Hand-over after the visit to a firm that rents automation to plastics moulders and contract assemblers.

They want a feeding station on one table: a rotary-disc feeder for loose small parts, with a six-axis arm that picks from it. A renter keeps it for some weeks, changes parts often, and sends it back knocked about. We would build 300 a year.

- **Parts:** plastic mouldings of about 30 x 12 x 9 mm, 3 g each, tipped in any way up. The feeder must be able to turn them over. Some renters feed denser parts, up to 7 kg at a time.
- **Picking:** a lit field of at least 80 x 120 mm for the renter's overhead camera, and 30 parts a minute.
- **Arm:** 4 kg at the flange. It reaches 600 mm from its own axis with the flange pointing down, 100 mm above the table.
- **Grippers:** they own a stock with ISO 9409-1-31.5-4-M5 faces. These need two air lines and one signal lead. Nothing may hang loose between the table and the forearm.
- **Table:** 1,100 x 800 mm, with four M10 threads on a 150 mm square for the arm. We may drill it for the feeder.
- **Carrying:** two people move each unit, so neither may exceed 50 kg.
- **Supply:** 230 V and at most 250 W for the feeder; air at 6 bar. The arm runs from the firm's own drive cabinet, whose safety monitor can slow an axis near its limits.
- **Stopping:** a two-channel stop must still the feeder. The arm must hold its position, also when power fails.
- **Abuse:** renters will run the arm into its end stops at full speed. That may cost a small spare, never a main part of the arm.
- **Service:** fitters reach the feeder's electrics while it stays bolted down.
- **Cost:** 12,000 euros works cost, without cabinet, camera and gripper.

---

**Loads and table**

1. **Load cases.** The feeder carries 70 N of parts. The arm's worst case is stretched level with 4 kg. Its inertia about the upright axis, J1, is then about 6 kg m² (estimate); at 375°/s that is ½ x 6 x 6.54² = 128 J.

2. **The arm stands behind the feeder.** The shoulder sweeps 194 mm round J1 at the height of the drum, whose radius is 275. The axes must therefore be 469 apart; I set 486. Side by side they would need 297 + 486 + 90 = 873 mm across a table 800 wide. One behind the other along its length, with the arm's base turned, the pair takes about 640 x 950.

**Turning parts over and showing them**

3. **A flexible disc with a striker below.** A shaken rigid tray would have to throw all 7 kg. A 2 mm belting disc, sliding on a fixed deck, lets a 40 mm head throw just the parts over and around it.
   - An air cylinder, 32 bore and 10 stroke, gives π x 16² x 0.6 = 480 N.
   - At 1 m/s a part jumps 1²/(2 x 9.81) = 51 mm. From a disc lifted by 9, a 30 mm part on end then just reaches the cover, 90 above the disc at rest, which keeps it in.
   - An electric striker of that force and speed would peak at 480 N x 1 m/s = 480 W; the feeder has 250.

4. **Stations in the disc's direction.** A blade leads parts in from the rim to the striker. A second leads them to the window. Each blade shifts 23 mm either way along the rim for a new part.

5. **Direct disc drive.** Drag is about 70 N x 0.17 m x 0.28 = 3.3 N m; the motor gives 8 rated and 20 peak. A geared motor's backlash would be hammered at every reversal.

6. **A drum whose skins don't hold up the bowl.** Four 20 mm square columns on a 15 mm base plate hold the ring, deck and rim. The 1.5 mm stainless skins can then come off with the feeder in place.

**An arm that is hollow and held on both sides**

7. **Cast links.** The upper arm milled from solid would start as 426 x 132 x 160 mm of aluminium, 24 kg. At 300 a year and this cost aim, sand-cast A356 wins.

8. **Belts beside the reducers.** A J2 motor in line would reach 210 mm from the middle. Folded back on a belt it stays under a cover at 102. J2, J3 and J5 each have a second bearing opposite the reducer.

| Axis | Needs, N m | Reducer rated / peak | Motor rated x ratio |
|---|---|---|---|
| J1 | 130 for a 90° swing in 0.54 s | 63 / 130 | 102 |
| J2 | 67, stretched | 87 / 150 | 127 |
| J3 | 23 | 34 / 70 | 51 |
| J4 | 5.4 | 16 / 25 | 23 |
| J5 | 5.4 | 5.4 / 18 | 12 |
| J6 | 2, load 50 mm off axis | 3.5 / 8.3 | 5 |

   The needs of J2 to J6 are those of holding still; moves draw on the peak ratings. J2 and J3 rest on estimated link masses. J4 and J5 put the load's centre on the flange's axis, 50 mm ahead of it.
   - **Bearings:** J1's 130 N m across J2's 85 mm span puts 1.5 kN on a bearing rated 11.4 kN; a hit on J1's end stop puts about 1.7 kN on it. At J5, 25 N m over 38.5 mm gives 650 N of 4.5 kN.
   - **Joint faces:** J2 and J5 are the hardest worked. 150 N m on twelve M4 at 28.5 mm is 439 N each, against about 600 N of friction at 4 kN clamp. 18 N m on six M3 at 12 mm is 250 N each, against about 330 N.

9. **End stops.** J1 meets a pin with a soft steel finger, 10 x 10. It bends at 10 x 10²/4 x 235 MPa = 59 N m, and over 32° absorbs 33 J, a hit at half speed. The pin meets it 27 mm from its root and 67 from the axis, so the arm is braked with about 59 x 67/27 = 146 N m. That is above J1's peak of 130, to which the cabinet limits its motor, so the motor can't push past the stop. A finger 20 wide would absorb a full-speed hit, but brake with 583 N m, too hard for the wrist. The tip should stay on the pin up to about 45 J (estimate). The finger's plate is the spare. J2 and J3 land on polyurethane pads.
   - **Monitor:** the cabinet's safety monitor brakes J1, J2 and J3 over the last 70, 60 and 45° of their ranges, down to a fiftieth of full speed at the ends. It brings J4 to J6 to rest at their limits. J2's ramp is the hardest: 63 J over 1.05 rad is 60 N m, and with 67 of weight 127 of its peak of 150.

10. **Harness inside.** Leads and air pass through the middle of J1 to J4, and J6's leads go on through J5. They are held on every link. Seven lines pass J4 in a 12.6 mm bundle through a 15 mm sleeve. Two air ports and a signal socket end on the forearm.

**Making**

- Base plate, support ring: 6061, routed. Motor support, driving flange, cap, stubs, sleeves, rotor hub: 6061, turned. Reducer pulleys: 6061, milled.
- Columns and sliders: sawn 6061. Cover posts: sawn 304. Handles: bent 304 bar.
- Skins, seam strips, panel, back wall: 304, laser-cut and rolled. Bridges: 304, laser-cut, then milled. Blades: hard 301, laser-cut and bent.
- Deck, lids and base floor: 5052 sheet, laser-cut. Window frame and connector plate: 304 sheet.
- Brackets, backlight legs, motor plates, nut plate and stop plate: steel, laser-cut, bent where needed, zinc plated.
- Disc: polyester belting, laser-cut. Control and battery boards: FR4.
- Rim and cover: acetal, routed and laser-cut. Striker head and spacers: turned acetal. Window: acrylic.
- Arm base, shoulder with side plate, upper arm, elbow, forearm, wrist: A356, sand cast, machined, painted. Tool flange: turned 303.
- Arm covers: moulded ABS. Each side cover fits both sides, so seven covers need four tools.
- Bought: motors, reducers, bearings, belts, brakes, cylinder, valve, servo drive, supply, backlight, connectors, pads, fasteners.

**Feeder wiring**

Mains runs through a filter to the servo drive and the 24 V supply. A control board switches valve and backlight. The two stop channels remove the disc's torque and the valve's supply. The earth leads of inlet, panel, front skin and driver bracket meet on one brass bar.

**Assembly and service**

1. Bolt the disc motor to the base plate; add striker, backlight and electrics, and wire them.
2. Screw the bowl together on the bench, lower it on, and fix it from below.
3. Add cap, deflectors and cover, then the rear skin, front skin and panel.
4. Build the arm outward from its base. At J1, J2 and J4 the reducer comes before the next link; at J3 and J5 the link enters its fork first, and the reducer follows from the side. Add motors, belts and bearing stubs, and thread the harness as each joint closes.
5. Tension the belts, set the encoders at the zero marks, close the covers.

For service the front skin lifts straight up after 15 screws.

**Check against the brief**

- **7 kg of parts:** met for steady turning, 3.3 of 8 N m; fast shaking is to be tested.
- **Lit field:** met, 95 x 140 inside the frame. Contrast through the belting is to be tested.
- **Turning over, 30 a minute:** to be tested. Two 90° swings take 1.1 of the 2 s. Fully stretched with 4 kg, that rate would put a root-mean-square torque of about 95 N m on J1, above its rated 63, so it needs a lighter gripper, the arm drawn in or a larger J1 reducer; the firm must say which.
- **4 kg:** met for holding still with the load's centre at the flange's face, where J5 carries 4 x 9.81 x 0.076 + about 0.5 for the wrist = 3.5 of 5.4 N m. At 50 mm ahead it carries all 5.4 on an estimated wrist mass, so that isn't shown: weigh the wrist, and if it is heavier, J5 needs a larger reducer. Beyond that J5 exceeds its rating. Fast moves are to be tested.
- **Reach:** met, 686 mm at the stated height.
- **Flange and services:** met: four M5 on a 31.5 circle, two 4 mm air ports and a four-pole M8 socket. Nothing is loose up to the forearm; the gripper's own lines cross the wrist outside.
- **Table:** the size is met, 640 x 950 before plugs. The brief doesn't place the four threads. If they stand square to the table, the pair takes about 600 x 970 and their centre must lie 190 to 320 mm from a short side; ask the firm before drilling.
- **Carrying:** estimated at 42 and 27 kg; to be weighed.
- **Supply:** 230 V and 6 bar met. At rated torque the feeder takes 8 N m x 12.6 rad/s + 50 W = 150 W before losses. At 20 N m and full speed the disc alone would take 250 W, so the drive is to be set to hold torque times speed to 11 x 12.6 = 139 W: 20 N m up to 6.9 rad/s, falling to 11 at full speed. With the other 50 W that is 189, which leaves 61 for losses. The winding's loss at 20 N m is (20/8)² = 6.25 times that at 8: work it out from the motor's resistance, lower the peak torque if it passes 61, and measure.
- **Stop and holding:** the stop takes the torque off the disc, which then coasts to rest, and all six arm axes have spring-applied brakes; both to be tested. J2's must hold 67/100 = 0.67 N m at its motor; the brake ratings of J1 to J5 are still to be had from the maker.
- **End-stop abuse:** met by the sums below only with the monitor working and set as in 9, to be tested. The weak spots are the elbow and the wrist.
   - **Why so slow:** if J2's pads stopped a stretched arm at full speed, its 4 kg load alone would put over 120 N m on J3, whose peak is 70. J2 backward and both ends of J3 fold too close for enough pad stroke, and even at half speed J3's pads would stop a loaded forearm too hard for J5, whose peak is 18. A drawn-in arm stops harder on J1's finger, and most steel yields above 235 MPa.
   - **At a fiftieth of full speed:** J2's back pads are the hardest. They take 15 J in 1.5°, a spring of about 44,000 N m/rad, and stop 4.6 kg m² from 0.105 rad/s with 0.105 x √(44,000/4.6) = 10 rad/s². That adds about 17 N m to the 23 that J3 holds, and about 4 to J5's 5.4. J1's finger, as a bare steel spring of 27 kN/mm, peaks at about 110 N m. That is short of the 146 that bend it, but past the 10 x 10²/6 x 235 MPa x 67/27 = 97 at which its surface starts to yield, so repeated hits may leave it slightly bent. It puts about 8 on J5 and 7 on J4, whose peak is 25 (estimates).
   - **What rests on the monitor:** J4 to J6 have no stops. Should it fail, a full-speed hit would bend J1's finger past its pin, or overload the elbow or the wrist. This stays open: the firm must confirm that no single fault disables the monitor, or those joints need stronger units and longer stops. The ramps cost time on moves near the ends.
- **Service:** met for the electrics: both skins and the panel come off from outside. The belts of J1 and J4 run round the harness, so changing one means drawing the leads back.
- **Cost:** not costed; quotes for reducers, motors and castings are needed before release. Sand castings, shared cover tools, sheet parts and the air striker serve it.

design.py (build123d, millimetres) builds the pieces and their assembly, and ends with product, the parts list, where each made piece names the folder of its shop programs. Its other words: bodies: what moves as one, the first standing still; joins: how the copies of a body hold; joints: a tree, each at 0 in the pose drawn; couples: gears, screws, belts and cables; cables: drawn only; order: each copy with the way it comes from, and how far; show: about six seconds of the product at work; stands: false if it is held, hung or bolted down; mounted: what a wall, door or bench holds; bends: pressed aside as the other moves; carries: the load of its use; yearly: how many are made in a year; spec: the ratings, loads, sizes and flows of such a product; drives: what moves each axis; tools: tool points with their payload. Part 1 of 5:

FILE: design.py
"""Flexible feeding workstation: a rotary-disc feeder and the six-axis arm that picks from it."""

import math
from collections import namedtuple
from contextlib import contextmanager
from functools import cache

from build123d import *


# ---------------------------------------------------------------- shop standards
PITCH = {2: 0.4, 2.5: 0.45, 3: 0.5, 4: 0.7, 5: 0.8, 6: 1, 8: 1.25, 10: 1.5, 12: 1.75}  # ISO 261 coarse
CLEAR = {2: 2.4, 2.5: 2.9, 3: 3.4, 4: 4.5, 5: 5.5, 6: 6.6, 8: 9, 10: 11}  # ISO 273 medium
SOCKET_HEAD = {2: (3.8, 1.5), 2.5: (4.5, 2), 3: (5.5, 2.5), 4: (7, 3), 5: (8.5, 4), 6: (10, 5), 8: (13, 6)}  # ISO 4762: head, key
BUTTON_HEAD = {3: (5.7, 1.65, 2), 4: (7.6, 2.2, 2.5), 5: (9.5, 2.75, 3)}  # ISO 7380: head, height, key
SUNK_HEAD = {3: (6.72, 2), 4: (8.96, 2.5), 5: (11.2, 3)}  # ISO 10642: head, key
LEAD_IN = 0.5  # chamfer at every seat, spigot and shaft end
EDGE_BREAK = 0.4  # chamfer on cut edges that a hand meets
DRAFT_ANGLE = 1.2  # sand castings
DRAFT = math.tan(math.radians(DRAFT_ANGLE))
STOCK = 1.5  # left on cast faces that are machined
PILOT = 2.5  # depth of the recess that centres a link on a reducer's output
DOWEL_SLOT = 1  # so much longer than wide
SPIGOT_PLAY = 0.03  # a reducer's h7 spigots in their H7 seats
FLIP = Rot(180, 0, 0)
UP = (Align.CENTER, Align.CENTER, Align.MIN)


# ---------------------------------------------------------------- places
def polar(radius, angle):
    return radius * math.cos(math.radians(angle)), radius * math.sin(math.radians(angle))


def circle_of(at, pcd, count, start=0):
    """Places on a bolt circle round the z axis of at."""
    return [at * Pos(*polar(pcd / 2, start + 360 * k / count)) for k in range(count)]


def spots(at, points):
    return [at * Pos(*point) for point in points]


def corners(x, y):
    return [(x, y), (-x, y), (-x, -y), (x, -y)]


def mirrored(points):
    return [*points, *[(x, -y) for x, y in points if y]]


def facing(origin, way, x_dir):
    return Location(Plane(origin=origin, x_dir=x_dir, z_dir=way))


def near(y, x=0, z=0):
    return facing((x, -y, z), (0, -1, 0), (1, 0, 0))


def far(y, x=0, z=0):
    return facing((x, y, z), (0, 1, 0), (1, 0, 0))


def ahead(x, y=0, z=0):
    return facing((x, y, z), (1, 0, 0), (0, 1, 0))


def behind(x, y=0, z=0):
    return facing((x, y, z), (-1, 0, 0), (0, -1, 0))


def below(z, x=0, y=0):
    return Pos(x, y, z) * FLIP


def lifted(places, by):
    return [at * Pos(0, 0, by) for at in places]


def within(frame, places):
    return [frame * at for at in places]


# ---------------------------------------------------------------- plain solids and features
def rod(at, d, z0, z1):
    return at * Solid.make_cylinder(d / 2, z1 - z0, Plane.XY.offset(z0))


def cone(at, d0, d1, z0, z1):
    return at * Solid.make_cone(d0 / 2, d1 / 2, z1 - z0, Plane.XY.offset(z0))


def brick(x0, x1, y0, y1, z0, z1):
    return Solid.make_box(x1 - x0, y1 - y0, z1 - z0, Plane(origin=(x0, y0, z0)))


def outline(circles, inset=0):
    """Arcs and straights, anticlockwise round circles (x, y, r); r < 0 is a hollow turn."""
    turns = [(Vector(x, y), r - inset) for x, y, r in circles]
    normals = [math.atan2((b - a).Y, (b - a).X) - math.acos((ra - rb) / (b - a).length) for (a, ra), (b, rb) in zip(turns, turns[1:] + turns[:1])]
    edges = []
    for k, (centre, r) in enumerate(turns):
        start, end = normals[k - 1], normals[k]
        sweep = (end - start) % math.tau if r > 0 else -((start - end) % math.tau)
        arc = [centre + Vector(math.cos(t), math.sin(t)) * r for t in (start, start + sweep / 2, end)]
        following, radius = turns[(k + 1) % len(turns)]
        edges += [Edge.make_three_point_arc(*arc), Edge.make_line(arc[2], following + Vector(math.cos(end), math.sin(end)) * radius)]
    return Wire(edges)


def rounded_box(x0, x1, y0, y1, r):
    return [(x1 - r, y0 + r, r), (x1 - r, y1 - r, r), (x0 + r, y1 - r, r), (x0 + r, y0 + r, r)]


def lofted(at, levels, ruled=True):
    """A loft along the z axis of at, through levels (z, circles, inset)."""
    return at * Solid.make_loft([Pos(0, 0, z) * outline(circles, inset) for z, circles, inset in levels], ruled=ruled)


def between(a, b, share):
    """The level of a loft that lies this share of the way from a to b."""
    return [between(p, q, share) for p, q in zip(a, b)] if isinstance(a, (list, tuple)) else a + (b - a) * share


def prism(at, circles, z0, z1, inset=0):
    return at * Solid.extrude(Face(Pos(0, 0, z0) * outline(circles, inset)), (0, 0, z1 - z0))


def across(circles, y0, y1, inset=0):
    """A link's side outline (x, z, r), drawn out from y0 to y1."""
    return prism(near(0), circles, -y1, -y0, inset)


def drafted(circles, half):
    """A link's side outline, half wide to each side of the parting, with draft."""
    return lofted(near(0), [(-half, circles, half * DRAFT), (0, circles, 0), (half, circles, half * DRAFT)])


def sector(r0, r1, a0, a1, z0, z1):
    plan = Face.revolve(Edge.make_line((r0, 0, z0), (r1, 0, z0)), a1 - a0, Axis.Z)
    return Rot(0, 0, a0) * Solid.extrude(plan, (0, 0, z1 - z0))


def cut(*solids):
    add(list(solids), mode=Mode.SUBTRACT)


def grown(circles, by):
    return [(x, y, r + by) for x, y, r in circles]


# kind: tap (blind), tap through, drill (through), ream, seat (a bored fit with its lead-in), recess, pocket (d is its outline) or flat (a whole side).
# places: the mouths, z out of the metal. head: a counterbore (d, depth) or a countersink (d, 0). cored: the hole that is there before.
Holes = namedtuple("Holes", "kind d depth places head cored pitch", defaults=(None, 0, None))


def tapped(size, depth, places):
    return Holes("tap", size, depth, places)


def tapped_through(size, wall, places, pitch=None):
    return Holes("tap through", size, wall, places, pitch=pitch)


def passing(size, wall, places, head=None):
    return Holes("drill", CLEAR[size], wall, places, head)


def seat(d, depth, at, cored=0):
    return Holes("seat", d, depth, [at], None, cored)


def recess(d, depth, at, cored=0):
    return Holes("recess", d, depth, [at], None, cored)


def pocket(circles, depth, at):
    return Holes("pocket", circles, depth, [at])


def dowel_slot(d, depth, at):
    """For a dowel that only clocks a piece: it fits across the slot, which lies along x and points at what locates the piece."""
    return pocket([(k * DOWEL_SLOT / 2, 0, d / 2) for k in (1, -1)], depth, at)


def flat(at):
    return Holes("flat", 0, 0, [at])


def zero_marks(*places):
    """Dimples on two links that stand in line when their joint is at zero; the encoders are set by them."""
    return Holes("drill", 2, 0.5, places)


def drill(table):
    """Cuts a piece's faces, seats and holes."""
    for kind, d, depth, places, head, *_ in table:
        if kind == "flat":
            split(bisect_by=Plane(places[0]), keep=Keep.BOTTOM)
        elif kind == "pocket":
            cut(prism(places[0], d, -depth, 1))
        else:
            cut(*[rod(at, d, -depth - ("through" in kind or kind == "drill"), 1) for at in places])
        if kind == "tap":
            cut(*[rod(at, d - PITCH[d], -depth - 2 * PITCH[d], -depth) for at in places])
        if kind == "seat":
            cut(*[cone(at, d, d + 2 * LEAD_IN, -LEAD_IN, 0) for at in places])
        if head:
            cut(*[rod(at, head[0], -head[1], 3) if head[1] else cone(at, d, head[0] + 0.4, (d - head[0]) / 2, 0.2) for at in places])


def steps(start, *lengths, inside=False, lead=LEAD_IN):
    """A turned contour [(d, z), ...] from steps (d, length) along z, with its edges broken."""
    points, z, way = [], start, -1 if inside else 1
    for k, (d, length) in enumerate(lengths):
        first, last = (j not in range(len(lengths)) or way * (d - lengths[j][0]) > 3 * lead for j in (k - 1, k + 1))
        points += [(d - way * 2 * lead, z), (d, z + lead)] if first else [(d, z)]
        z += length
        points += [(d, z - lead), (d - way * 2 * lead, z)] if last else [(d, z)]
    return points


def turned(outside, inside=()):
    """Revolves the section between two contours about z."""
    back = inside[::-1] if inside else [(0, outside[-1][1]), (0, outside[0][1])]
    with BuildSketch(Plane.XZ) as section:
        Polygon(*[(d / 2, z) for d, z in [*outside, *back]], align=None)
    revolve(section.sketch, axis=Axis.Z)


def folded(points, thickness, z0, z1, radius=1):
    """A bent strip, seen along z: its sheet lies left of the line through points; radius is the inner one, in thicknesses."""
    line = [Vector(*p) for p in points]
    lefts = [Vector(-(b - a).Y, (b - a).X).normalized() for a, b in zip(line, line[1:])]
    mitres = [lefts[0], *[(m + n) / (1 + m.dot(n)) for m, n in zip(lefts, lefts[1:])], lefts[-1]]
    other = [p + n * thickness for p, n in zip(line, mitres)]
    face = Face(Wire.make_polygon(line + other[::-1]))
    for k, (m, n) in enumerate(zip(lefts, lefts[1:]), 1):
        for corner, outer in ((line[k], m.cross(n).Z > 0), (other[k], m.cross(n).Z < 0)):
            face = face.fillet_2d(thickness * (radius + outer), [face.vertices().sort_by_distance(corner)[0]])
    return Solid.extrude(Pos(0, 0, z0) * face, (0, 0, z1 - z0))


def female(size, depth, places, pitch=None):
    """The tapped holes of a bought unit, as product lists them."""
    return [{"male": False, "d": size, "pitch": pitch or PITCH[size], "from": list(at.position), "to": list((at * Pos(0, 0, -depth)).position)} for at in places]


def male(size, length, pitch=None):
    return [{"male": True, "d": size, "pitch": pitch or PITCH[size], "from": [0, 0, 0], "to": [0, 0, -length]}]


# ---------------------------------------------------------------- standard parts
def key_socket(key, top, depth):
    with BuildSketch(Plane.XY.offset(top)) as socket:
        RegularPolygon(key / 2, 6, major_radius=False)
    extrude(socket.sketch, amount=-depth, mode=Mode.SUBTRACT)


@cache
def make_screw(name):
    """ISO 4762, 7380, 10642 or 4026, by its name."""
    standard, size = name.split(" M")
    d, length = map(float, size.split("x"))
    shank = [(0.77 * d, -length), (d, 0.12 * d - length)]
    with BuildPart() as screw:
        if standard == "ISO4762":
            head, key = SOCKET_HEAD[d]
            turned([*shank, (d, 0), (head, 0), (head, 0.9 * d), (0.9 * head, d)])
            key_socket(key, d, 0.55 * d)
        elif standard == "ISO7380":
            head, high, key = BUTTON_HEAD[d]
            turned([*shank, (d, 0), (head, 0), (head, 0.15 * high), (0.82 * head, 0.58 * high), (0.5 * head, high)])
            key_socket(key, high, 0.6 * high)
        elif standard == "ISO10642":
            head, key = SUNK_HEAD[d]
            turned([*shank, (d, (d - head) / 2), (head, 0)])
            key_socket(key, 0, 0.4 * d)
        else:
            turned([*shank, (d, 0)])
            key_socket(d / 2, 0, 0.4 * length)
    return screw.part


@cache
def make_nut(bore, flats, high):
    with BuildPart() as nut:
        with BuildSketch():
            RegularPolygon(flats / 2, 6, major_radius=False)
            Circle(bore / 2, mode=Mode.SUBTRACT)
        extrude(amount=high)
    return nut.part


Washer = namedtuple("Washer", "bore d t")
WASHER_3, WASHER_6, LOCK_WASHER_5, CLIP_SPACER = Washer(3.2, 7, 0.5), Washer(6.4, 12, 1.6), Washer(5.1, 9.2, 1.2), Washer(5.3, 10, 8)  # ISO 7089, DIN 127 B, plain ring
TOOTHED_WASHER_5 = Washer(5.3, 10, 0.6)  # DIN 6798 A, drawn flat and without its teeth


def make_washer(w):
    with BuildPart() as washer:
        with BuildSketch():
            Circle(w.d / 2)
            Circle(w.bore / 2, mode=Mode.SUBTRACT)
        extrude(amount=w.t)
    return washer.part


CLINCH_HOLE = 5.4  # for M4


def make_clinch_nut():
    with BuildPart() as nut:
        turned([(CLINCH_HOLE, -0.9), (CLINCH_HOLE, 0), (7.9, 0), (7.9, 2)], [(4, -0.9), (4, 2)])
    return nut.part


CLIP_W, CLIP_T, CLIP_BEND, CLIP_LEG, CLIP_GRIP = 12, 1.4, 1, 8, 3
CLIPS = WRIST_CLIP, FORE_CLIP, SMALL_CLIP, MIDDLE_CLIP, UPPER_CLIP, SIDE_CLIP = 6, 11, 13, 14, 16, 18  # the leads fill two thirds or more of a clip on the arm, so it grips them


def make_cable_clamp(d):
    """A P-clip: the cables run along y, and the screw stands at +x."""
    r, bend, hole = (d + CLIP_T) / 2, CLIP_BEND + CLIP_T / 2, d / 2 + CLIP_LEG
    loop_z, leg_z, end = r + CLIP_T / 2, CLIP_GRIP - CLIP_T / 2, hole + CLIP_W / 2
    fall = math.degrees(math.asin((loop_z - leg_z - bend) / (r + bend)))
    knee = (r + bend) * math.cos(math.radians(fall))
    with BuildPart() as band:
        with BuildLine(Plane.XZ) as path:
            Line((end, CLIP_T / 2), (0, CLIP_T / 2))
            CenterArc((0, loop_z), r, -90, -270 - fall)
            CenterArc((knee, leg_z + bend), bend, 180 - fall, 90 + fall)
            Line((knee, leg_z), (end, leg_z))
        with BuildSketch(Plane(origin=(end, 0, CLIP_T / 2), x_dir=(0, 1, 0), z_dir=(-1, 0, 0))):
            Rectangle(CLIP_W, CLIP_T)
        sweep(path=path.line)
        with Locations((hole, 0)):
            Cylinder(5.3 / 2, 10, mode=Mode.SUBTRACT)
        fillet(band.edges().filter_by(Axis.Z).group_by(Axis.X)[-1], 0.4 * CLIP_W)
    return band.part


DOWEL_D, DOWEL_L = 5, 16  # ISO 2338


def make_dowel(d, length):
    with BuildPart() as dowel:
        turned(steps(0, (d, length)))
    return dowel.part


Fitting = namedtuple("Fitting", "tube thread pitch length flats body high barb")
FITTING_4 = Fitting(4, 5, 0.8, 4, 10, 9.8, 16.5, 6)  # push-in fitting M5, 4 mm tube; the inner tube is pushed on a barb behind the thread
FITTING_6 = Fitting(6, 9.73, 0.907, 6, 13, 11.8, 19, 0)  # push-in fitting G1/8, 6 mm tube


@cache
def make_fitting(f):
    with BuildPart() as fitting:
        turned([(f.thread, -f.length), (f.thread, 0), (f.body, 0), (f.body, f.high - 2), (f.tube + 2, f.high - 2), (f.tube + 2, f.high - 1), (f.body, f.high - 1), (f.body, f.high)],
               [(f.tube - 1.5, -f.length), (f.tube - 1.5, 2), (f.tube + 0.1, 2), (f.tube + 0.1, f.high)])
        add(make_nut(f.body - 1, f.flats, 4))
        if f.barb:
            tip = -f.length - f.barb
            turned([(f.tube - 1.5, tip), (f.tube - 0.8, tip + 2.5), (f.tube - 1.4, tip + 2.5), (f.tube - 1.4, -f.length), (f.tube - 1.4, 1 - f.length)], [(f.tube - 2.2, tip), (f.tube - 2.2, 1 - f.length)])
    return fitting.part


Standoff = namedtuple("Standoff", "size flats high stud thread")  # hexagon, male-female
BOARD_POST, TIE_POST, CLAMP_POST = Standoff(3, 5.5, 8, 6, 6), Standoff(4, 7, 30, 4, 8), Standoff(5, 8, 40, 9, 10)
STANDOFF_H = BOARD_POST.high


@cache
def make_standoff(s):
    with BuildPart() as standoff:
        with BuildSketch():
            RegularPolygon(s.flats / 2, 6, major_radius=False)
        extrude(amount=s.high)
        add(rod(Pos(), s.size, -s.stud, 0))
        cut(rod(Pos(), s.size, s.high - s.thread, s.high))
    return standoff.part


# Polyurethane buffers of the end stops. Squeezed to half its thickness, 90 Shore A takes up 4.4 J in each cm3, and 60 Shore D 11 J.
Pad = namedtuple("Pad", "long wide thick")
FRONT_PAD, BACK_PAD, ELBOW_PAD = Pad(25, 15, 22), Pad(32, 10, 10), Pad(14, 14, 7)


def make_stop_pad(p):
    with BuildPart() as pad:
        Box(*p, align=UP)
    return pad.part


PCB_T = 1.6


# ================================================================ FEEDER
# Angles run anticlockwise from +x round the disc's axis. The disc shakes both ways and moves on clockwise: striker, deflector, window.
DRUM_R, SKIN_T, RIM_TOP, RIM_R = 275, 1.5, 280, 250
SKIN_R = DRUM_R - SKIN_T
PLATE_R, PLATE_T = 297, 15
GROOVE_W, GROOVE_DEEP = 2, 2  # takes the skins' lower edges
RING_Z, RING_T, RING_IN, RING_OUT = 220, 20, 245, 271.5  # support ring
DECK_Z, DECK_T = RING_Z + RING_T, 3
DISC_Z, DISC_T, DISC_R, DISC_GAP = DECK_Z + DECK_T, 2, 255, 0.4
DISC_TOP = DISC_Z + DISC_T
RIM_H = RIM_TOP - DISC_Z
FRONT = -108  # the handle and the vents face this way
SEAM, SEAM_GAP = -66.5, 0.06
COLUMN_AT = [SEAM + 3 + 90 * k for k in range(4)]
# A strip is spot-welded inside the free end of each skin. It lies between the other skin and its column, where the six screws of the seam clamp it
STRIP_R, STRIP_FROM, STRIP_TO, STRIP_PLAY = SKIN_R - SKIN_T, -7, 2, 0.2  # the angles count from the column
COLUMN_W, COLUMN_THREAD = 20, 13.5
COLUMN_R = STRIP_R - STRIP_PLAY - COLUMN_W / 2
SEAM_SCREWS_Z = [44 + 39 * k for k in range(5)]
TOP_SCREWS_Z, TOP_SCREWS_AT = 256, [COLUMN_AT[0] + 45 * k for k in range(8)]
INSERT_FROM, INSERT_TO = -58, -24  # the white insert in the wall
RIM_JOINT = (INSERT_FROM + INSERT_TO) / 2 + 180  # the wall is routed as two arcs, which meet under the cover
PICK_AT = 25  # the lit window lies where the arm reaches all of it clear of the rim
RIM_SCREWS_R, RIM_SCREWS_AT = 262, (-52, -30, -8, 40, 100, 128, 148, 215, 262, 288)
FOOT_HOLES_R = 286
HANDLE_D, HANDLE_W, HANDLE_R, HANDLE_RISE, HANDLE_ARM, HANDLE_LEAN, HANDLE_BEND = 12, 130, 281, 28, 44, 45, 18
VENT_FROM, VENT_TO, VENT_H, VENTS_Z = -133, -95, 4, (36, 45, 54)
COVER_AT, COVER_Z, COVER_T, COVER_R, COVER_HALF, COVER_TIP = 164, 335, 5, 273, 34, (78, 52)
POST_D, POST_R, POST_STEP, POST_THREAD, WALL_SCREWS_Z = 14, 262, 30, 12, (299, 316)
BRIDGES_AT, BRIDGE_R, BRIDGE_HALF, BRIDGE_W, BRIDGE_T = (-131, 68.5), 263, 12, 16, 5
SPACER_D, SPACER_H = 16, 18
BRIDGE_Z = RIM_TOP + SPACER_H
SPARE_HOLE_AT = 91
SHEET_T = 1.5  # back wall
BLADE_T, BLADE_RADIUS = 2.5, 4  # hard strip, bent round four thicknesses


def radial(angle, r=0, z=0):
    """x points away from the disc's axis."""
    return Rot(0, 0, angle) * Pos(r, 0, z)


def on_wall(angle, z, r=DRUM_R):
    """z points out of the drum, y up."""
    return Rot(0, 0, angle) * ahead(r, 0, z)


# ---------------------------------------------------------------- disc drive
SUPPORT_H, SUPPORT_PCD, SUPPORT_FOOT, SUPPORT_TOP = 60, 140, 12, 10
DD_Z, DD_D, DD_H, DD_TABLE, DD_BORE = PLATE_T + SUPPORT_H, 170, 115, 12, 60  # direct-drive servo motor
DD_FOOT_PCD, DD_TABLE_PCD, DD_SPIGOT = 84, 140, 2
DRIVER_Z, DRIVER_FOOT, HUB_D, CAP_PCD, CAP_TURN = DD_Z + DD_H, 10, 40, 70, 15
CAP_D, CAP_TOP_D, CAP_EDGE, CAP_H, CAP_SINK, CAP_NEST = 112, 85, 4, 17, 7, 8
SUPPORT_OUT = steps(0, (160, SUPPORT_FOOT), (120, SUPPORT_H - SUPPORT_FOOT), (DD_BORE - 0.05, DD_SPIGOT))
SUPPORT_IN = steps(0, (104, SUPPORT_H - SUPPORT_TOP), (50, SUPPORT_TOP + DD_SPIGOT), inside=True)
DRIVER_H = DISC_Z - DRIVER_Z
HUB_H = CAP_NEST + DISC_T - 0.3  # the cap lands on the hub when it has squeezed the disc by 15%
DRIVER_OUT = steps(-DD_SPIGOT, (DD_BORE - 0.05, DD_SPIGOT), (160, DRIVER_FOOT), (110, DRIVER_H - DRIVER_FOOT), (HUB_D - 0.05, HUB_H))
DRIVER_IN = steps(-DD_SPIGOT, (50, DRIVER_H - 8), (30, HUB_H + 10), inside=True)
CAP_OUT = [(CAP_D - 1, 0), (CAP_D, 0.5), (CAP_D, CAP_EDGE), (CAP_TOP_D, CAP_H)]
DD_FOOT_HOLES = circle_of(below(0), DD_FOOT_PCD, 4, 45)
DD_TABLE_HOLES = circle_of(Pos(0, 0, DD_H), DD_TABLE_PCD, 6)
SUPPORT_HOLES = [tapped_through(8, SUPPORT_FOOT, circle_of(below(0), SUPPORT_PCD, 4)), passing(6, SUPPORT_TOP, circle_of(Pos(0, 0, SUPPORT_H), DD_FOOT_PCD, 4, 45))]
DRIVER_HOLES = [passing(6, DRIVER_FOOT, circle_of(Pos(0, 0, DRIVER_FOOT), DD_TABLE_PCD, 6)), tapped(6, 15, circle_of(Pos(0, 0, DRIVER_H), CAP_PCD, 4, CAP_TURN))]
CAP_HOLES = [passing(6, CAP_H, circle_of(Pos(0, 0, CAP_H), CAP_PCD, 4, CAP_TURN), (11, CAP_SINK)), seat(HUB_D, CAP_NEST, below(0))]
DD_PLUGS = [on_wall(a, 25, DD_D / 2 + 14) for a in (-8, -26)]


def make_motor_support():
    with BuildPart() as support:
        turned(SUPPORT_OUT, SUPPORT_IN)
        drill(SUPPORT_HOLES)
    return support.part


def make_disc_motor_stator():
    with BuildPart() as stator:
        turned([(DD_D, 0), (DD_D, DD_H - DD_TABLE - 0.5)], [(DD_BORE, 0), (DD_BORE, 16), (122, 16), (122, DD_H - DD_TABLE - 0.5)])
        add([rod(at, 20, -16, 0) for at in DD_PLUGS])
        cut(*[rod(at, 6, -12, 0) for at in DD_FOOT_HOLES])
    return stator.part


def make_disc_motor_encoder():
    with BuildPart() as encoder:
        turned([(122, 16), (122, 28)], [(76, 16), (76, 28)])
    return encoder.part


def make_disc_motor_rotor():
    with BuildPart() as rotor:
        turned([(75, 17), (75, 30), (121.5, 30), (121.5, DD_H - DD_TABLE), (DD_D, DD_H - DD_TABLE), (DD_D, DD_H)], [(DD_BORE, 17), (DD_BORE, DD_H)])
        cut(*[rod(at, 6, -11, 0) for at in DD_TABLE_HOLES])
    return rotor.part


def make_driving_flange():
    with BuildPart() as flange:
        turned(DRIVER_OUT, DRIVER_IN)
        drill(DRIVER_HOLES)
    return flange.part


def make_disc():
    with BuildPart() as disc:
        with BuildSketch():
            Circle(DISC_R)
            Circle(HUB_D / 2 + 0.1, mode=Mode.SUBTRACT)
            with PolarLocations(CAP_PCD / 2, 4, CAP_TURN):
                Circle(CLEAR[6] / 2, mode=Mode.SUBTRACT)
        extrude(amount=DISC_T)
    return disc.part


def make_cap():
    with BuildPart() as cap:
        turned(CAP_OUT)
        drill(CAP_HOLES)
    return cap.part


# ---------------------------------------------------------------- striker
# The head lies under the cover, in the lane of the parts, and 195 past the tip of the front blade: a full stroke lifts the disc by 0.8 at most there.
STRIKER_AT, STRIKER_R, STRIKER_STROKE, STRIKER_GAP, STRIKER_HEAD_D, STRIKER_HEAD_H = 150, 175, 10, 1, 40, 14
RAM_W, RAM_L, RAM_PITCH, RAM_ROD, RAM_OUT, RAM_PORT = 47, 54, 32.5, 12, 7, 8.2  # compact cylinder 32 x 10, ISO 21287
RAM_Z = DISC_Z - STRIKER_GAP - STRIKER_HEAD_H - RAM_OUT - RAM_L
STRIKER = radial(STRIKER_AT, STRIKER_R)
STAND_T, STAND_W, STAND_WEB, STAND_TOE, STAND_SLOT = 5, 60, 40, 92, 16
STAND_LINE = [(-30, RAM_Z - STAND_T), (STAND_WEB - STAND_T, RAM_Z - STAND_T), (STAND_WEB - STAND_T, PLATE_T), (STAND_TOE - STAND_T, PLATE_T)]
STAND_SLOTS = mirrored([(66, 16)])
RAM_HOLES = spots(below(0), corners(RAM_PITCH / 2, RAM_PITCH / 2))
RAM_PORTS = [near(RAM_W / 2, 0, z) for z in (RAM_PORT, RAM_L - RAM_PORT)]
RELIEF_D, RELIEF_W = 6.2, 2.5
HEAD_OUT = [*steps(-12, (8, 12))[:2], (8, 0), (STRIKER_HEAD_D, 0), (STRIKER_HEAD_D, STRIKER_HEAD_H - 2), (STRIKER_HEAD_D - 4, STRIKER_HEAD_H)]
VALVE = radial(96, 170, PLATE_T)
VALVE_L, VALVE_W, VALVE_T = 60, 27, 18  # 5/2 solenoid valve, G1/8
VALVE_HOLES = spots(Pos(), [(-22, 9), (22, 9)])
VALVE_PORTS = [far(VALVE_W / 2, x, VALVE_T / 2) for x in (-9.5, 9.5)] + [near(VALVE_W / 2, 0, VALVE_T / 2)]


def make_striker_bracket():
    with BuildPart() as bracket:
        add(near(0) * folded(STAND_LINE, STAND_T, -STAND_W / 2, STAND_W / 2))
        with BuildSketch(Plane.XY.offset(PLATE_T)):
            with Locations(*STAND_SLOTS):
                SlotCenterToCenter(STAND_SLOT, CLEAR[6])
        extrude(amount=STAND_T, mode=Mode.SUBTRACT)
        drill([passing(6, STAND_T, within(Pos(0, 0, RAM_Z - STAND_T), RAM_HOLES))])
    return bracket.part


def make_striker_cylinder():
    with BuildPart() as body:
        with BuildSketch():
            RectangleRounded(RAM_W, RAM_W, 4)
        extrude(amount=RAM_L)
        cut(rod(Pos(), 32, 14, 40), rod(Pos(), RAM_ROD + 0.1, 40, RAM_L), *[rod(at, 6, -12, 0) for at in RAM_HOLES], *[rod(at, FITTING_6.thread, -7, 0) for at in RAM_PORTS])
    return body.part


def make_striker_rod():
    with BuildPart() as piston:
        turned([(31.9, 14), (31.9, 40 - STRIKER_STROKE), (RAM_ROD, 40 - STRIKER_STROKE), (RAM_ROD, RAM_L + RAM_OUT)])
        cut(rod(Pos(0, 0, RAM_L + RAM_OUT), 8, -14, 0))
    return piston.part


def make_striker_head():
    with BuildPart() as head:
        turned([*HEAD_OUT[:2], (8, -RELIEF_W), (RELIEF_D, -RELIEF_W), (RELIEF_D, 0), *HEAD_OUT[3:]])
    return head.part


def make_valve():
    with BuildPart() as valve:
        Box(VALVE_L, VALVE_W, VALVE_T, align=UP)
        add([brick(-68, -VALVE_L / 2, -13, 11, 0.5, VALVE_T - 0.5), *[rod(near(VALVE_W / 2, x, VALVE_T / 2), 11, 0, 12) for x in (-16, 16)]])  # coil and silencers
        cut(*[rod(at, 3.3, 0, VALVE_T) for at in VALVE_HOLES], *[rod(at, FITTING_6.thread, -7, 0) for at in VALVE_PORTS])
    return valve.part


# ---------------------------------------------------------------- backlight
PICK = radial(PICK_AT, 163)
WINDOW_L, WINDOW_W, FRAME_L, FRAME_W, FRAME_T, FRAME_LEDGE = 105, 150, 125, 180, 5, 5
FRAME_SCREWS = corners(35, 83)
LIGHT_L, LIGHT_W, LIGHT_T, LIGHT_Z = 120, 170, 18, 196
LEG_T, LEG_W, LEG_TOE, LEG_SCREW = 2, 70, 22, 24
LEG_LINE = [(0, LIGHT_Z + LIGHT_T), (0, PLATE_T), (LEG_TOE, PLATE_T)]
LEGS = [PICK * Rot(0, 0, a) * Pos(LIGHT_W / 2, 0) for a in (90, -90)]
LEG_FOOT_HOLES = spots(Pos(0, 0, PLATE_T + LEG_T), mirrored([(14, LEG_SCREW)]))
LEG_TOP_HOLES = [ahead(LEG_T, y, LIGHT_Z + LIGHT_T / 2) for y in (-LEG_SCREW, LEG_SCREW)]
LIGHT_HOLES = [side(LIGHT_W / 2, x, LIGHT_T / 2) for side in (near, far) for x in (-LEG_SCREW, LEG_SCREW)]


def make_backlight():
    with BuildPart() as light:
        Box(LIGHT_L, LIGHT_W, LIGHT_T, align=UP)
        with Locations((0, 0, LIGHT_T)):
            Box(LIGHT_L - 12, LIGHT_W - 12, 2, mode=Mode.SUBTRACT)  # the diffuser lies in here
        cut(*[rod(at, 4, -8, 0) for at in LIGHT_HOLES])
    return light.part


def make_backlight_leg():
    with BuildPart() as leg:
        add(near(0) * folded(LEG_LINE, LEG_T, -LEG_W / 2, LEG_W / 2))
        drill([passing(5, LEG_T, LEG_FOOT_HOLES), passing(4, LEG_T, LEG_TOP_HOLES)])
    return leg.part


def make_window():
    with BuildPart() as window:
        with BuildSketch():
            RectangleRounded(WINDOW_L - 0.6, WINDOW_W - 0.6, 5)
        extrude(amount=DECK_T)
    return window.part


FRAME_HOLES = [tapped_through(4, FRAME_T, spots(Pos(0, 0, FRAME_T), FRAME_SCREWS))]


def make_window_frame():
    with BuildPart() as frame:
        with BuildSketch():
            RectangleRounded(FRAME_L, FRAME_W, 8)
            RectangleRounded(WINDOW_L - 2 * FRAME_LEDGE, WINDOW_W - 2 * FRAME_LEDGE, 4, mode=Mode.SUBTRACT)
        extrude(amount=FRAME_T)
        drill(FRAME_HOLES)
    return frame.part


# ---------------------------------------------------------------- electrics inside the drum
RACK = radial(-88, 93)  # behind the vents; the bracket's face lies at x = 0 and looks outward, with 56 left before the drive for its plugs
RACK_T, RACK_W, RACK_TOP, RACK_TOE = 3, 260, 200, 46
RACK_LINE = [(-RACK_T, RACK_TOP), (-RACK_T, PLATE_T), (RACK_TOE, PLATE_T)]
RACK_FOOT_HOLES = spots(Pos(0, 0, PLATE_T + RACK_T), mirrored([(38, 40), (38, 115)]))
AMP, AMP_W, AMP_H, AMP_DEEP, AMP_HOLES = ahead(0, 0, 114), 45, 140, 118, [(0, 76), (0, -76)]  # servo drive
AMP_PLUG, AMP_BEND = 26, 18
PSU, PSU_W, PSU_H, PSU_DEEP, PSU_HOLES = ahead(0, -80, 130), 82, 99, 30, corners(31, 37)  # 24 V supply
BOARD, BOARD_W, BOARD_H, BOARD_HOLES = ahead(0, 80, 135), 80, 100, corners(35, 45)  # control board
FILTER, FILTER_L, FILTER_W, FILTER_H, FILTER_HOLES = radial(-35, 222, PLATE_T) * Rot(0, 0, -90), 50, 40, 28, [(-31, 0), (31, 0)]  # mains filter
EARTH_BAR, BAR_L, BAR_W, BAR_H, BAR_PITCH = radial(-18, 246, PLATE_T + TOOTHED_WASHER_5.t) * Rot(0, 0, 180), 82, 12, 8, 14  # all earth leads meet here
BAR_WAYS = spots(Pos(0, 0, BAR_H), [(0, BAR_PITCH * (k - 1.5)) for k in range(4)])
BAR_FEET = spots(Pos(), mirrored([(0, 2.5 * BAR_PITCH)]))
RACK_EARTH = ahead(0, 108, 40)
BOARD_PLUGS = {"supply": (26, -35), "valve": (2, -35), "light": (-22, -35), "signals": (-22, 35), "stop": (0, 35), "drive": (22, 35), "gauge": (-26, 0)}
RACK_TAPS = [tapped_through(3, RACK_T, spots(BOARD, BOARD_HOLES)), tapped_through(5, RACK_T, [RACK_EARTH])]


def make_driver_bracket():
    with BuildPart() as bracket:
        add(near(0) * folded(RACK_LINE, RACK_T, -RACK_W / 2, RACK_W / 2))
        drill([passing(5, RACK_T, RACK_FOOT_HOLES), passing(3, RACK_T, spots(PSU, PSU_HOLES)), Holes("drill", CLINCH_HOLE, RACK_T, spots(AMP, AMP_HOLES)), *RACK_TAPS])
    return bracket.part


def make_servo_drive():
    with BuildPart() as drive:
        Box(AMP_W, AMP_H, AMP_DEEP, align=UP)
        Box(AMP_W, AMP_H + 24, 4, align=UP)
        with Locations((-10, 40, AMP_DEEP), (-10, -35, AMP_DEEP), (12, 45, AMP_DEEP), (12, 0, AMP_DEEP), (12, -45, AMP_DEEP)):
            Box(12, 30, 6, align=UP)  # mains, motor, bus, signal and encoder sockets
        with Locations(*[(AMP_W / 2, y, 50) for y in range(-60, 61, 12)]):
            Box(16, 6, 80, mode=Mode.SUBTRACT)  # cooling fins
        cut(*[rod(at, CLEAR[4], 0, 4) for at in spots(Pos(), AMP_HOLES)])
    return drive.part


def make_power_supply():
    with BuildPart() as supply:
        Box(PSU_W, PSU_H, PSU_DEEP, align=UP)
        cut(brick(-PSU_W / 2, PSU_W / 2, -PSU_H / 2, 17 - PSU_H / 2, 16, PSU_DEEP), *[rod(at, 3, 0, 4) for at in spots(Pos(), PSU_HOLES)])  # terminals' step
    return supply.part


def make_mains_filter():
    with BuildPart() as case:
        Box(FILTER_L, FILTER_W, FILTER_H, align=UP)
        Box(FILTER_L + 22, 16, 1, align=UP)
        cut(*[rod(at, CLEAR[4], 0, 1) for at in spots(Pos(), FILTER_HOLES)])
    return case.part


def make_control_board():
    with BuildPart() as board:
        with BuildSketch():
            Rectangle(BOARD_W, BOARD_H)
            with Locations(*BOARD_HOLES):
                Circle(1.6, mode=Mode.SUBTRACT)
        extrude(amount=PCB_T)
    return board.part


def make_earth_bar():
    with BuildPart() as bar:
        Box(BAR_W, BAR_L, BAR_H, align=UP)
        drill([tapped_through(5, BAR_H, BAR_WAYS), passing(5, BAR_H, lifted(BAR_FEET, BAR_H))])
    return bar.part


LUG_T = 1


def make_earth_lug():
    with BuildPart() as lug:
        add([prism(Pos(), [(10, 0, 2.5), (0, 0, 5)], 0, LUG_T), rod(ahead(9, 0, 3), 5, 0, 10)])
        cut(rod(Pos(), 5.3, 0, LUG_T))
    return lug.part


# ---------------------------------------------------------------- connection panel
PANEL_FROM, PANEL_TO, PANEL_LOW, PANEL_HIGH, PANEL_T, PANEL_LAP = -24, 12, 22, 228, 3, 12
PANEL_R = DRUM_R + PANEL_T
PANEL_SCREWS = [(a, z) for a in (PANEL_FROM + 1.3, PANEL_TO - 1.3) for z in (PANEL_LOW + 6, PANEL_HIGH - 15)]
DSUB_W, DSUB_L, DSUB_T, DSUB_PITCH, DSUB_REAR = 12.5, 39, 1, 33.3, (10.7, 27.5)  # IEC 60807, shell A, 15 poles
DSUB_CUT = [size + 0.7 for size in DSUB_REAR]
DSUBS = [(-17.5, 195), (-12.5, 195)]  # signals on a socket; the two-channel stop circuit on a plug, so that their cables can't be swapped
LOCK_STUD = 4.5
INLET, INLET_CUT, INLET_PITCH = (-16, 82), (27.5, 47.5), 40  # IEC 60320 C14 with switch and fuse
RJ45, RJ45_THREAD = (-16.5, 152), 22
REGULATOR, REGULATOR_THREAD = (-3, 130), 28
GAUGE, GAUGE_CUT = (-1, 196), 31
AIR_PORTS, AIR_THREAD = [(-8, 66), (-2, 66)], 14  # supply in; spare, for an optional blower
PANEL_EARTH = (5, 46)


def on_panel(spot):
    return on_wall(*spot, PANEL_R)


def nut_behind(spot, flats):
    """Where a lock nut bears on the hollow side of the panel."""
    return on_wall(*spot, math.sqrt(DRUM_R**2 - (flats / 2) ** 2)) * Rot(0, 0, 90) * FLIP


DSUB_SCREWS = [at for spot in DSUBS for at in spots(on_panel(spot), [(0, DSUB_PITCH / 2), (0, -DSUB_PITCH / 2)])]
INLET_SCREWS = spots(on_panel(INLET), [(INLET_PITCH / 2, 0), (-INLET_PITCH / 2, 0)])
PANEL_ROUNDS = [(RJ45, RJ45_THREAD), (REGULATOR, REGULATOR_THREAD), *[(spot, AIR_THREAD) for spot in AIR_PORTS]]
PANEL_SQUARES = [*[(spot, DSUB_CUT) for spot in DSUBS], (INLET, INLET_CUT), (GAUGE, (GAUGE_CUT, GAUGE_CUT))]
PANEL_TAPS = [tapped_through(3, PANEL_T + 1, DSUB_SCREWS + INLET_SCREWS)]


def make_connection_panel():
    with BuildPart() as panel:
        add(sector(DRUM_R, PANEL_R, PANEL_FROM, PANEL_TO, PANEL_LOW, PANEL_HIGH))
        cut(*[rod(on_panel(spot), d + 0.4, -5, 1) for spot, d in PANEL_ROUNDS])
        cut(*[on_panel(spot) * brick(-w / 2, w / 2, -h / 2, h / 2, -5, 1) for spot, (w, h) in PANEL_SQUARES])
        drill([passing(4, PANEL_T, [on_panel(spot) for spot in PANEL_SCREWS]), passing(5, PANEL_T, [on_panel(PANEL_EARTH)]), *PANEL_TAPS])
    return panel.part


def make_d_sub(pins):
    poles = [(x, 2.74 * (k - count / 2 + 0.5), DSUB_T) for x, count in ((-1.4, 8), (1.4, 7)) for k in range(count)]
    with BuildPart() as connector:
        for (wide, long), corner, z0, z1 in (((DSUB_W, DSUB_L), 1, 0, DSUB_T), (DSUB_REAR, 2.5, -9, 0), ((9.2, 26) if pins else (8, 24.6), 2.5, DSUB_T, DSUB_T + 6)):
            add(prism(Pos(), rounded_box(-wide / 2, wide / 2, -long / 2, long / 2, corner), z0, z1))
        if pins:
            cut(prism(Pos(), rounded_box(-4.2, 4.2, -12.6, 12.6, 2.1), DSUB_T, DSUB_T + 6))
            add([rod(Pos(*pole), 1, 0, 5) for pole in poles])
        else:
            cut(*[rod(Pos(*pole), 1.2, 1, 6) for pole in poles])
        cut(*[rod(Pos(0, y), 3.1, 0, DSUB_T) for y in (-DSUB_PITCH / 2, DSUB_PITCH / 2)])
    return connector.part


def make_screw_lock():
    """Holds a D-sub to the panel, and takes the 4-40 UNC jack screw of the cable's hood."""
    with BuildPart() as lock:
        add([make_nut(2.8, 4.75, 5), rod(Pos(), 3, -LOCK_STUD, 0.5)])
    return lock.part


def make_mains_inlet():
    with BuildPart() as inlet:
        add(prism(Pos(), [(20, 0, 5), (13.5, 26, 2), (-13.5, 26, 2), (-20, 0, 5), (-13.5, -26, 2), (13.5, -26, 2)], 0, 3))
        add(prism(Pos(), rounded_box(0.3 - INLET_CUT[0] / 2, INLET_CUT[0] / 2 - 0.3, 0.3 - INLET_CUT[1] / 2, INLET_CUT[1] / 2 - 0.3, 2), -24, 0))
        with BuildSketch(Plane.XY.offset(3)):
            with Locations((0, 13.5)):
                Polygon((-12.3, -8.3), (12.3, -8.3), (12.3, 3.3), (7.3, 8.3), (-7.3, 8.3), (-12.3, 3.3), align=None)
        extrude(amount=-16.5, mode=Mode.SUBTRACT)
        with Locations((-7, 11.5, -13.5), (7, 11.5, -13.5), (0, 15.5, -13.5)):
            Box(2, 4, 15, align=UP)
        add([brick(-9, 9, -20, -8, 3, 6), brick(-11, 11, -4, 3, 3, 4)])  # rocker and fuse drawer
        cut(*[rod(Pos(x, 0), CLEAR[3], 0, 3) for x in (-INLET_PITCH / 2, INLET_PITCH / 2)])
    return inlet.part


def make_network_socket():
    with BuildPart() as socket:
        turned([(RJ45_THREAD, -20), (RJ45_THREAD, 0), (36, 0), (36, 15), (34, 16)])
        cut(brick(-6, 6, -5, 5, 1, 16))
    return socket.part


def make_regulator():
    """Its body stands behind the panel, and its neck passes through to the knob."""
    with BuildPart() as regulator:
        turned([(REGULATOR_THREAD, -PANEL_T - 1), (REGULATOR_THREAD, 8), (23, 8), (23, 32), (20, 33.5)])
        back = math.sqrt(DRUM_R**2 - 18**2) - PANEL_R
        add([brick(-18, 18, -18, 18, -42, back), *[rod(side(18, 0, -26), 12, 0, 12) for side in (near, far)]])
    return regulator.part


def make_pressure_gauge():
    with BuildPart() as gauge:
        add([brick(-18, 18, -18, 18, 0, 3), brick(-15.2, 15.2, -15.2, 15.2, -28, 0)])
        add([brick(-6, 6, y, y + 1, -8, -PANEL_T - 0.15) for y in (15.2, -16.2)])  # catches
        cut(brick(-13, 13, -2, 13, 2.5, 3))
    return gauge.part


def make_air_bulkhead(tube, thread):
    with BuildPart() as fitting:
        turned([(thread, -16), (thread, 0), (thread + 5, 0), (thread + 5, 7), (thread, 7), (thread, 13), (tube + 3, 13), (tube + 3, 15), (thread, 15), (thread, 17)], [(tube + 0.1, -16), (tube + 0.1, 17)])
    return fitting.part


# ---------------------------------------------------------------- frame
HANDLES = [radial(a, HANDLE_R, PLATE_T) for a in (FRONT, FRONT + 180)]
HANDLE_FEET = [at * Pos(0, y, -PLATE_T) * FLIP for at in HANDLES for y in (-HANDLE_W / 2, HANDLE_W / 2)]
COLUMNS = [radial(a, COLUMN_R, PLATE_T) for a in COLUMN_AT]
COLUMN_H, SINK_6, SINK_8 = RING_Z - PLATE_T, (11, 7), (15, 8.5)
COLUMN_FEET = [at * below(-PLATE_T) for at in COLUMNS]
CLAMPS_AT, CLAMP_R, CLAMP_Z = (20, 55), 105, PLATE_T + CLIP_T + SMALL_CLIP / 2  # they hold the valve's lead and tube
PLATE_TAPS = {
    "clamps": tapped(5, 9, [radial(a, CLAMP_R + SMALL_CLIP / 2 + CLIP_LEG, PLATE_T) * Rot(0, 0, -90) for a in CLAMPS_AT]),
    "striker": tapped_through(6, PLATE_T, spots(STRIKER * Pos(0, 0, PLATE_T), STAND_SLOTS)),
    "legs": tapped(5, 9.5, [leg * at * Pos(0, 0, -LEG_T) for leg in LEGS for at in LEG_FOOT_HOLES]),
    "rack": tapped(5, 9.5, lifted(within(RACK, RACK_FOOT_HOLES), -RACK_T)),
    "earth": tapped(5, 9, lifted(within(EARTH_BAR, BAR_FEET), -TOOTHED_WASHER_5.t)),
    "filter": tapped(4, 9, spots(FILTER, FILTER_HOLES)),
    "valve": tapped(3, 9, within(VALVE, VALVE_HOLES)),
}
PLATE_HOLES = [
    passing(8, PLATE_T, circle_of(Pos(0, 0, PLATE_T), 2 * FOOT_HOLES_R, 4, FRONT), SINK_8),  # M8 into the table
    passing(6, PLATE_T, COLUMN_FEET + HANDLE_FEET, SINK_6),
    passing(8, PLATE_T, SUPPORT_HOLES[0].places, SINK_8),
    *PLATE_TAPS.values(),
]
PLATE_BORE = 70


def make_base_plate():
    with BuildPart() as plate:
        with BuildSketch():
            Circle(PLATE_R)
            Circle(PLATE_BORE / 2, mode=Mode.SUBTRACT)
        extrude(amount=PLATE_T)
        chamfer(plate.faces().sort_by(Axis.Z)[-1].outer_wire().edges(), EDGE_BREAK)
        with BuildSketch(Plane.XY.offset(PLATE_T)):
            Circle(DRUM_R - SKIN_T / 2 + GROOVE_W / 2)
            Circle(DRUM_R - SKIN_T / 2 - GROOVE_W / 2, mode=Mode.SUBTRACT)
        extrude(amount=-GROOVE_DEEP, mode=Mode.SUBTRACT)
        drill(PLATE_HOLES)
    return plate.part


SEAM_HOLES = [ahead(COLUMN_W / 2, 0, z - PLATE_T) for z in SEAM_SCREWS_Z]
COLUMN_HOLES = [tapped(6, COLUMN_THREAD, [below(0), Pos(0, 0, COLUMN_H)]), tapped_through(5, COLUMN_W, SEAM_HOLES[:1]), tapped(5, 11, SEAM_HOLES[1:])]
COLUMN_EARTH = COLUMNS[2] * behind(-COLUMN_W / 2, 0, SEAM_SCREWS_Z[0] - PLATE_T)  # shares its thread with a screw of the front skin


def make_column():
    with BuildPart() as column:
        Box(COLUMN_W, COLUMN_W, COLUMN_H, align=UP)
        drill(COLUMN_HOLES)
    return column.part


POSTS_AT = [COVER_AT + k * POST_STEP for k in (-1, 0, 1)]
RIM_SCREWS = [radial(a, RIM_SCREWS_R) for a in RIM_SCREWS_AT]
POSTS = [radial(a, POST_R) for a in POSTS_AT]
RING_HOLES = [passing(6, RING_T, [at * Pos(0, 0, RING_T - PLATE_T) for at in COLUMNS], SINK_6), passing(5, RING_T, lifted(RIM_SCREWS, RING_T)), passing(6, RING_T, lifted(POSTS, RING_T))]


def make_support_ring():
    with BuildPart() as ring:
        with BuildSketch():
            Circle(RING_OUT)
            Circle(RING_IN, mode=Mode.SUBTRACT)
        extrude(amount=RING_T)
        drill(RING_HOLES)
    return ring.part


DECK_BORE, DECK_SLOT = 114, (STAND_SLOT, STRIKER_HEAD_D + 4)
DECK_SINKS = [passing(4, DECK_T, spots(PICK * Pos(0, 0, DECK_T), FRAME_SCREWS), (SUNK_HEAD[4][0], 0))]


def make_deck():
    with BuildPart() as deck:
        with BuildSketch():
            Circle(RING_OUT)
            Circle(DECK_BORE / 2, mode=Mode.SUBTRACT)
            with Locations(PICK):
                RectangleRounded(WINDOW_L, WINDOW_W, 5, mode=Mode.SUBTRACT)
            with Locations(STRIKER):
                SlotCenterToCenter(*DECK_SLOT, mode=Mode.SUBTRACT)
        extrude(amount=DECK_T)
        drill([passing(5, DECK_T, lifted(RIM_SCREWS, DECK_T)), passing(6, DECK_T, lifted(POSTS, DECK_T)), *DECK_SINKS])
    return deck.part


# ---------------------------------------------------------------- rim
RIM_OUT, LIP_R, LIP_H = SKIN_R - 0.1, DISC_R + 2, DISC_T + DISC_GAP  # the disc's edge runs under the lip
REBATE_W = 16  # of the round-ended rebate in which a seam's strip passes the rim
RIM_ARCS = {"right": (INSERT_TO, RIM_JOINT), "left": (RIM_JOINT, INSERT_FROM + 360), "insert": (INSERT_FROM, INSERT_TO)}
SPACERS = [radial(a + k * BRIDGE_HALF, BRIDGE_R, RIM_TOP) for a in BRIDGES_AT for k in (-1, 1)]


def rim_holes(name):
    a0, a1 = RIM_ARCS[name]
    table = [
        tapped(5, 14, [at * below(DISC_Z) for at in RIM_SCREWS]),
        passing(6, RIM_H, [at * below(DISC_Z) for at in POSTS]),
        tapped(6, 15, [*SPACERS, radial(SPARE_HOLE_AT, BRIDGE_R, RIM_TOP)]),
        tapped(5, 16, [on_wall(a, TOP_SCREWS_Z, RIM_OUT) for a in TOP_SCREWS_AT]),
    ]
    own = [row._replace(places=[at for at in row.places if (math.degrees(math.atan2(at.position.Y, at.position.X)) - a0) % 360 < a1 - a0]) for row in table]
    return [row for row in own if row.places]

def rim_blank(name):
    a0, a1 = RIM_ARCS[name]
    with BuildPart() as blank:
        add(sector(RIM_R, RIM_OUT, a0 + SEAM_GAP, a1 - SEAM_GAP, DISC_Z, RIM_TOP))
        with BuildSketch(Plane.XY.offset(DISC_Z)) as rebates:
            with PolarLocations(0, 2, COLUMN_AT[0]):
                SlotArc(Edge.make_circle(STRIP_R - STRIP_PLAY + REBATE_W / 2, start_angle=STRIP_FROM - 1, end_angle=STRIP_TO + 0.5), REBATE_W)
        extrude(rebates.sketch, amount=RIM_H, mode=Mode.SUBTRACT)
    return blank.part


def rim_arc(name):
    with BuildPart() as arc:
        add(rim_blank(name))
        cut(rod(Pos(0, 0, DISC_Z), 2 * LIP_R, 0, LIP_H))
        drill(rim_holes(name))
    return arc.part


def make_right_rim():
    return rim_arc("right")


def make_left_rim():
    return rim_arc("left")


def make_rim_insert():
    return rim_arc("insert")


# ---------------------------------------------------------------- skins and handles
SKIN_LOW = PLATE_T - GROOVE_DEEP
LAP_ANGLE = math.degrees(PANEL_LAP / DRUM_R)
SKINS = {  # from, to, openings (from, to, low, high)
    "front": (SEAM - 180, SEAM, [(VENT_FROM, VENT_TO, z - VENT_H / 2, z + VENT_H / 2) for z in VENTS_Z]),
    "rear": (SEAM, SEAM + 180, [(INSERT_FROM, INSERT_TO, DISC_Z, RIM_TOP + 1), (PANEL_FROM + LAP_ANGLE, PANEL_TO - LAP_ANGLE, PANEL_LOW + PANEL_LAP, PANEL_HIGH - PANEL_LAP)]),
}
SKIN_SCREWS = {
    "front": [(a - 360, TOP_SCREWS_Z) for a in TOP_SCREWS_AT[4:]] + [(COLUMN_AT[2] - 360, z) for z in SEAM_SCREWS_Z],
    "rear": [(a, TOP_SCREWS_Z) for a in TOP_SCREWS_AT[:4]] + [(COLUMN_AT[0], z) for z in SEAM_SCREWS_Z],
}


def skin(name, more=()):
    a0, a1, openings = SKINS[name]
    with BuildPart() as sheet:
        add(sector(SKIN_R, DRUM_R, a0 + SEAM_GAP, a1 - SEAM_GAP, SKIN_LOW, RIM_TOP))
        chamfer(sheet.edges().group_by(Axis.Z)[-1].sort_by(SortBy.LENGTH)[-1], EDGE_BREAK)
        cut(*[sector(SKIN_R - 1, DRUM_R + 1, *opening) for opening in openings])
        drill([passing(5, SKIN_T, [on_wall(*spot) for spot in SKIN_SCREWS[name]]), *more])
    return sheet.part


def make_front_skin():
    return skin("front")


def make_rear_skin():
    return skin("rear", [Holes("drill", CLINCH_HOLE, SKIN_T, [on_wall(*spot) for spot in PANEL_SCREWS])])


STRIP_LOW, STRIP_SCREWS = PLATE_T + 1, [(0, z) for z in (*SEAM_SCREWS_Z, TOP_SCREWS_Z)]


def make_seam_strip():
    with BuildPart() as strip:
        add(sector(STRIP_R, SKIN_R, STRIP_FROM, STRIP_TO, STRIP_LOW, RIM_TOP))
        drill([passing(5, SKIN_T, [on_wall(*spot, SKIN_R) for spot in STRIP_SCREWS])])
    return strip.part


HANDLE_HOLES = [tapped(6, 14, [below(0, 0, y) for y in (-HANDLE_W / 2, HANDLE_W / 2)])]


def make_handle():
    out, up = polar(HANDLE_ARM, 90 - HANDLE_LEAN)
    leg = [(0, -HANDLE_W / 2, 0), (0, -HANDLE_W / 2, HANDLE_RISE), (out, -HANDLE_W / 2, HANDLE_RISE + up)]
    with BuildPart() as handle:
        with BuildLine() as path:
            FilletPolyline(*leg, *[(x, -y, z) for x, y, z in leg[::-1]], radius=HANDLE_BEND)
        with BuildSketch(Plane(origin=leg[0])):
            Circle(HANDLE_D / 2)
        sweep(path=path.wire())
        drill(HANDLE_HOLES)
    return handle.part


# ---------------------------------------------------------------- cover over the striker
POST_H, WALL_R, WALL_HALF = COVER_Z - RIM_TOP, POST_R - POST_D / 2, POST_STEP + 1.5
POST_HOLES = [tapped(6, POST_THREAD, [below(0), Pos(0, 0, POST_H)]), tapped(4, 8, [behind(-POST_D / 2, 0, z - RIM_TOP) for z in WALL_SCREWS_Z])]
WALL_SCREWS = [(a - COVER_AT, z) for a in POSTS_AT for z in WALL_SCREWS_Z]
WALL_LOW, WALL_HIGH = RIM_TOP + 0.5, COVER_Z - 0.5


def make_cover():
    with BuildPart() as cover:
        with BuildSketch() as plan:
            with BuildLine():
                ThreePointArc(polar(COVER_R, -COVER_HALF), (COVER_R, 0), polar(COVER_R, COVER_HALF))
                Polyline(polar(COVER_R, COVER_HALF), *mirrored([COVER_TIP]), polar(COVER_R, -COVER_HALF))
            make_face()
            fillet(plan.vertices(), 4)
            with Locations(*[polar(POST_R, a - COVER_AT) for a in POSTS_AT]):
                Circle(CLEAR[6] / 2, mode=Mode.SUBTRACT)
        extrude(amount=COVER_T)
    return cover.part


def make_cover_post():
    with BuildPart() as post:
        Cylinder(POST_D / 2, POST_H, align=UP)
        drill(POST_HOLES)
    return post.part


def make_back_wall():
    with BuildPart() as wall:
        add(sector(WALL_R - SHEET_T, WALL_R, -WALL_HALF, WALL_HALF, WALL_LOW, WALL_HIGH))
        drill([passing(4, SHEET_T, [on_wall(*spot, WALL_R) for spot in WALL_SCREWS])])
    return wall.part


# ---------------------------------------------------------------- deflectors
SLOT_HALF, LEDGE_W, LEDGE_DEEP = 8.5, 8.2, 2.4
SLIDER_L, SLIDER_W, SLIDER_H, SLIDER_STEP = 48, 20, 16, 3.5
BLADE_X, BLADE_PLATE, BLADE_H, BLADE_LIFT, BLADE_SLOT = 249.3, 14, 23, 0.5, 8  # the slots set the gap over the disc
BLADE_Z = DISC_TOP + BLADE_LIFT
SLIDER_HOLES = [tapped(4, 11, spots(Pos(0, 0, BRIDGE_Z), [polar(BRIDGE_R, k * SLIDER_STEP) for k in (-1, 1)])), tapped(4, 8, [behind(BLADE_X, y, BRIDGE_Z - 10) for y in (-7, 7)])]


def bridge_arc(half, width):
    """A slot's outline along the bridge's circle."""
    with BuildSketch() as slot:
        SlotArc(Edge.make_circle(BRIDGE_R, start_angle=-half, end_angle=half), width)
    return slot.sketch


def make_bridge():
    with BuildPart() as bridge:
        with BuildSketch():
            add(bridge_arc(BRIDGE_HALF + 0.5, BRIDGE_W))
            add(bridge_arc(SLOT_HALF, CLEAR[4]), mode=Mode.SUBTRACT)
            with Locations(*[polar(BRIDGE_R, k * BRIDGE_HALF) for k in (-1, 1)]):
                Circle(CLEAR[6] / 2, mode=Mode.SUBTRACT)
        extrude(amount=BRIDGE_T)
        with BuildSketch(Plane.XY.offset(BRIDGE_T)):
            add(bridge_arc(SLOT_HALF, LEDGE_W))
        extrude(amount=-LEDGE_DEEP, mode=Mode.SUBTRACT)
    return bridge.part


SPACER_OUT, SPACER_IN = steps(0, (SPACER_D, SPACER_H)), [(CLEAR[6], 0), (CLEAR[6], SPACER_H)]


def make_bridge_spacer():
    with BuildPart() as spacer:
        turned(SPACER_OUT, SPACER_IN)
    return spacer.part


def make_slider():
    with BuildPart() as slider:
        add(brick(BLADE_X, BLADE_X + SLIDER_W, -SLIDER_L / 2, SLIDER_L / 2, BRIDGE_Z - SLIDER_H, BRIDGE_Z))
        drill(SLIDER_HOLES)
    return slider.part
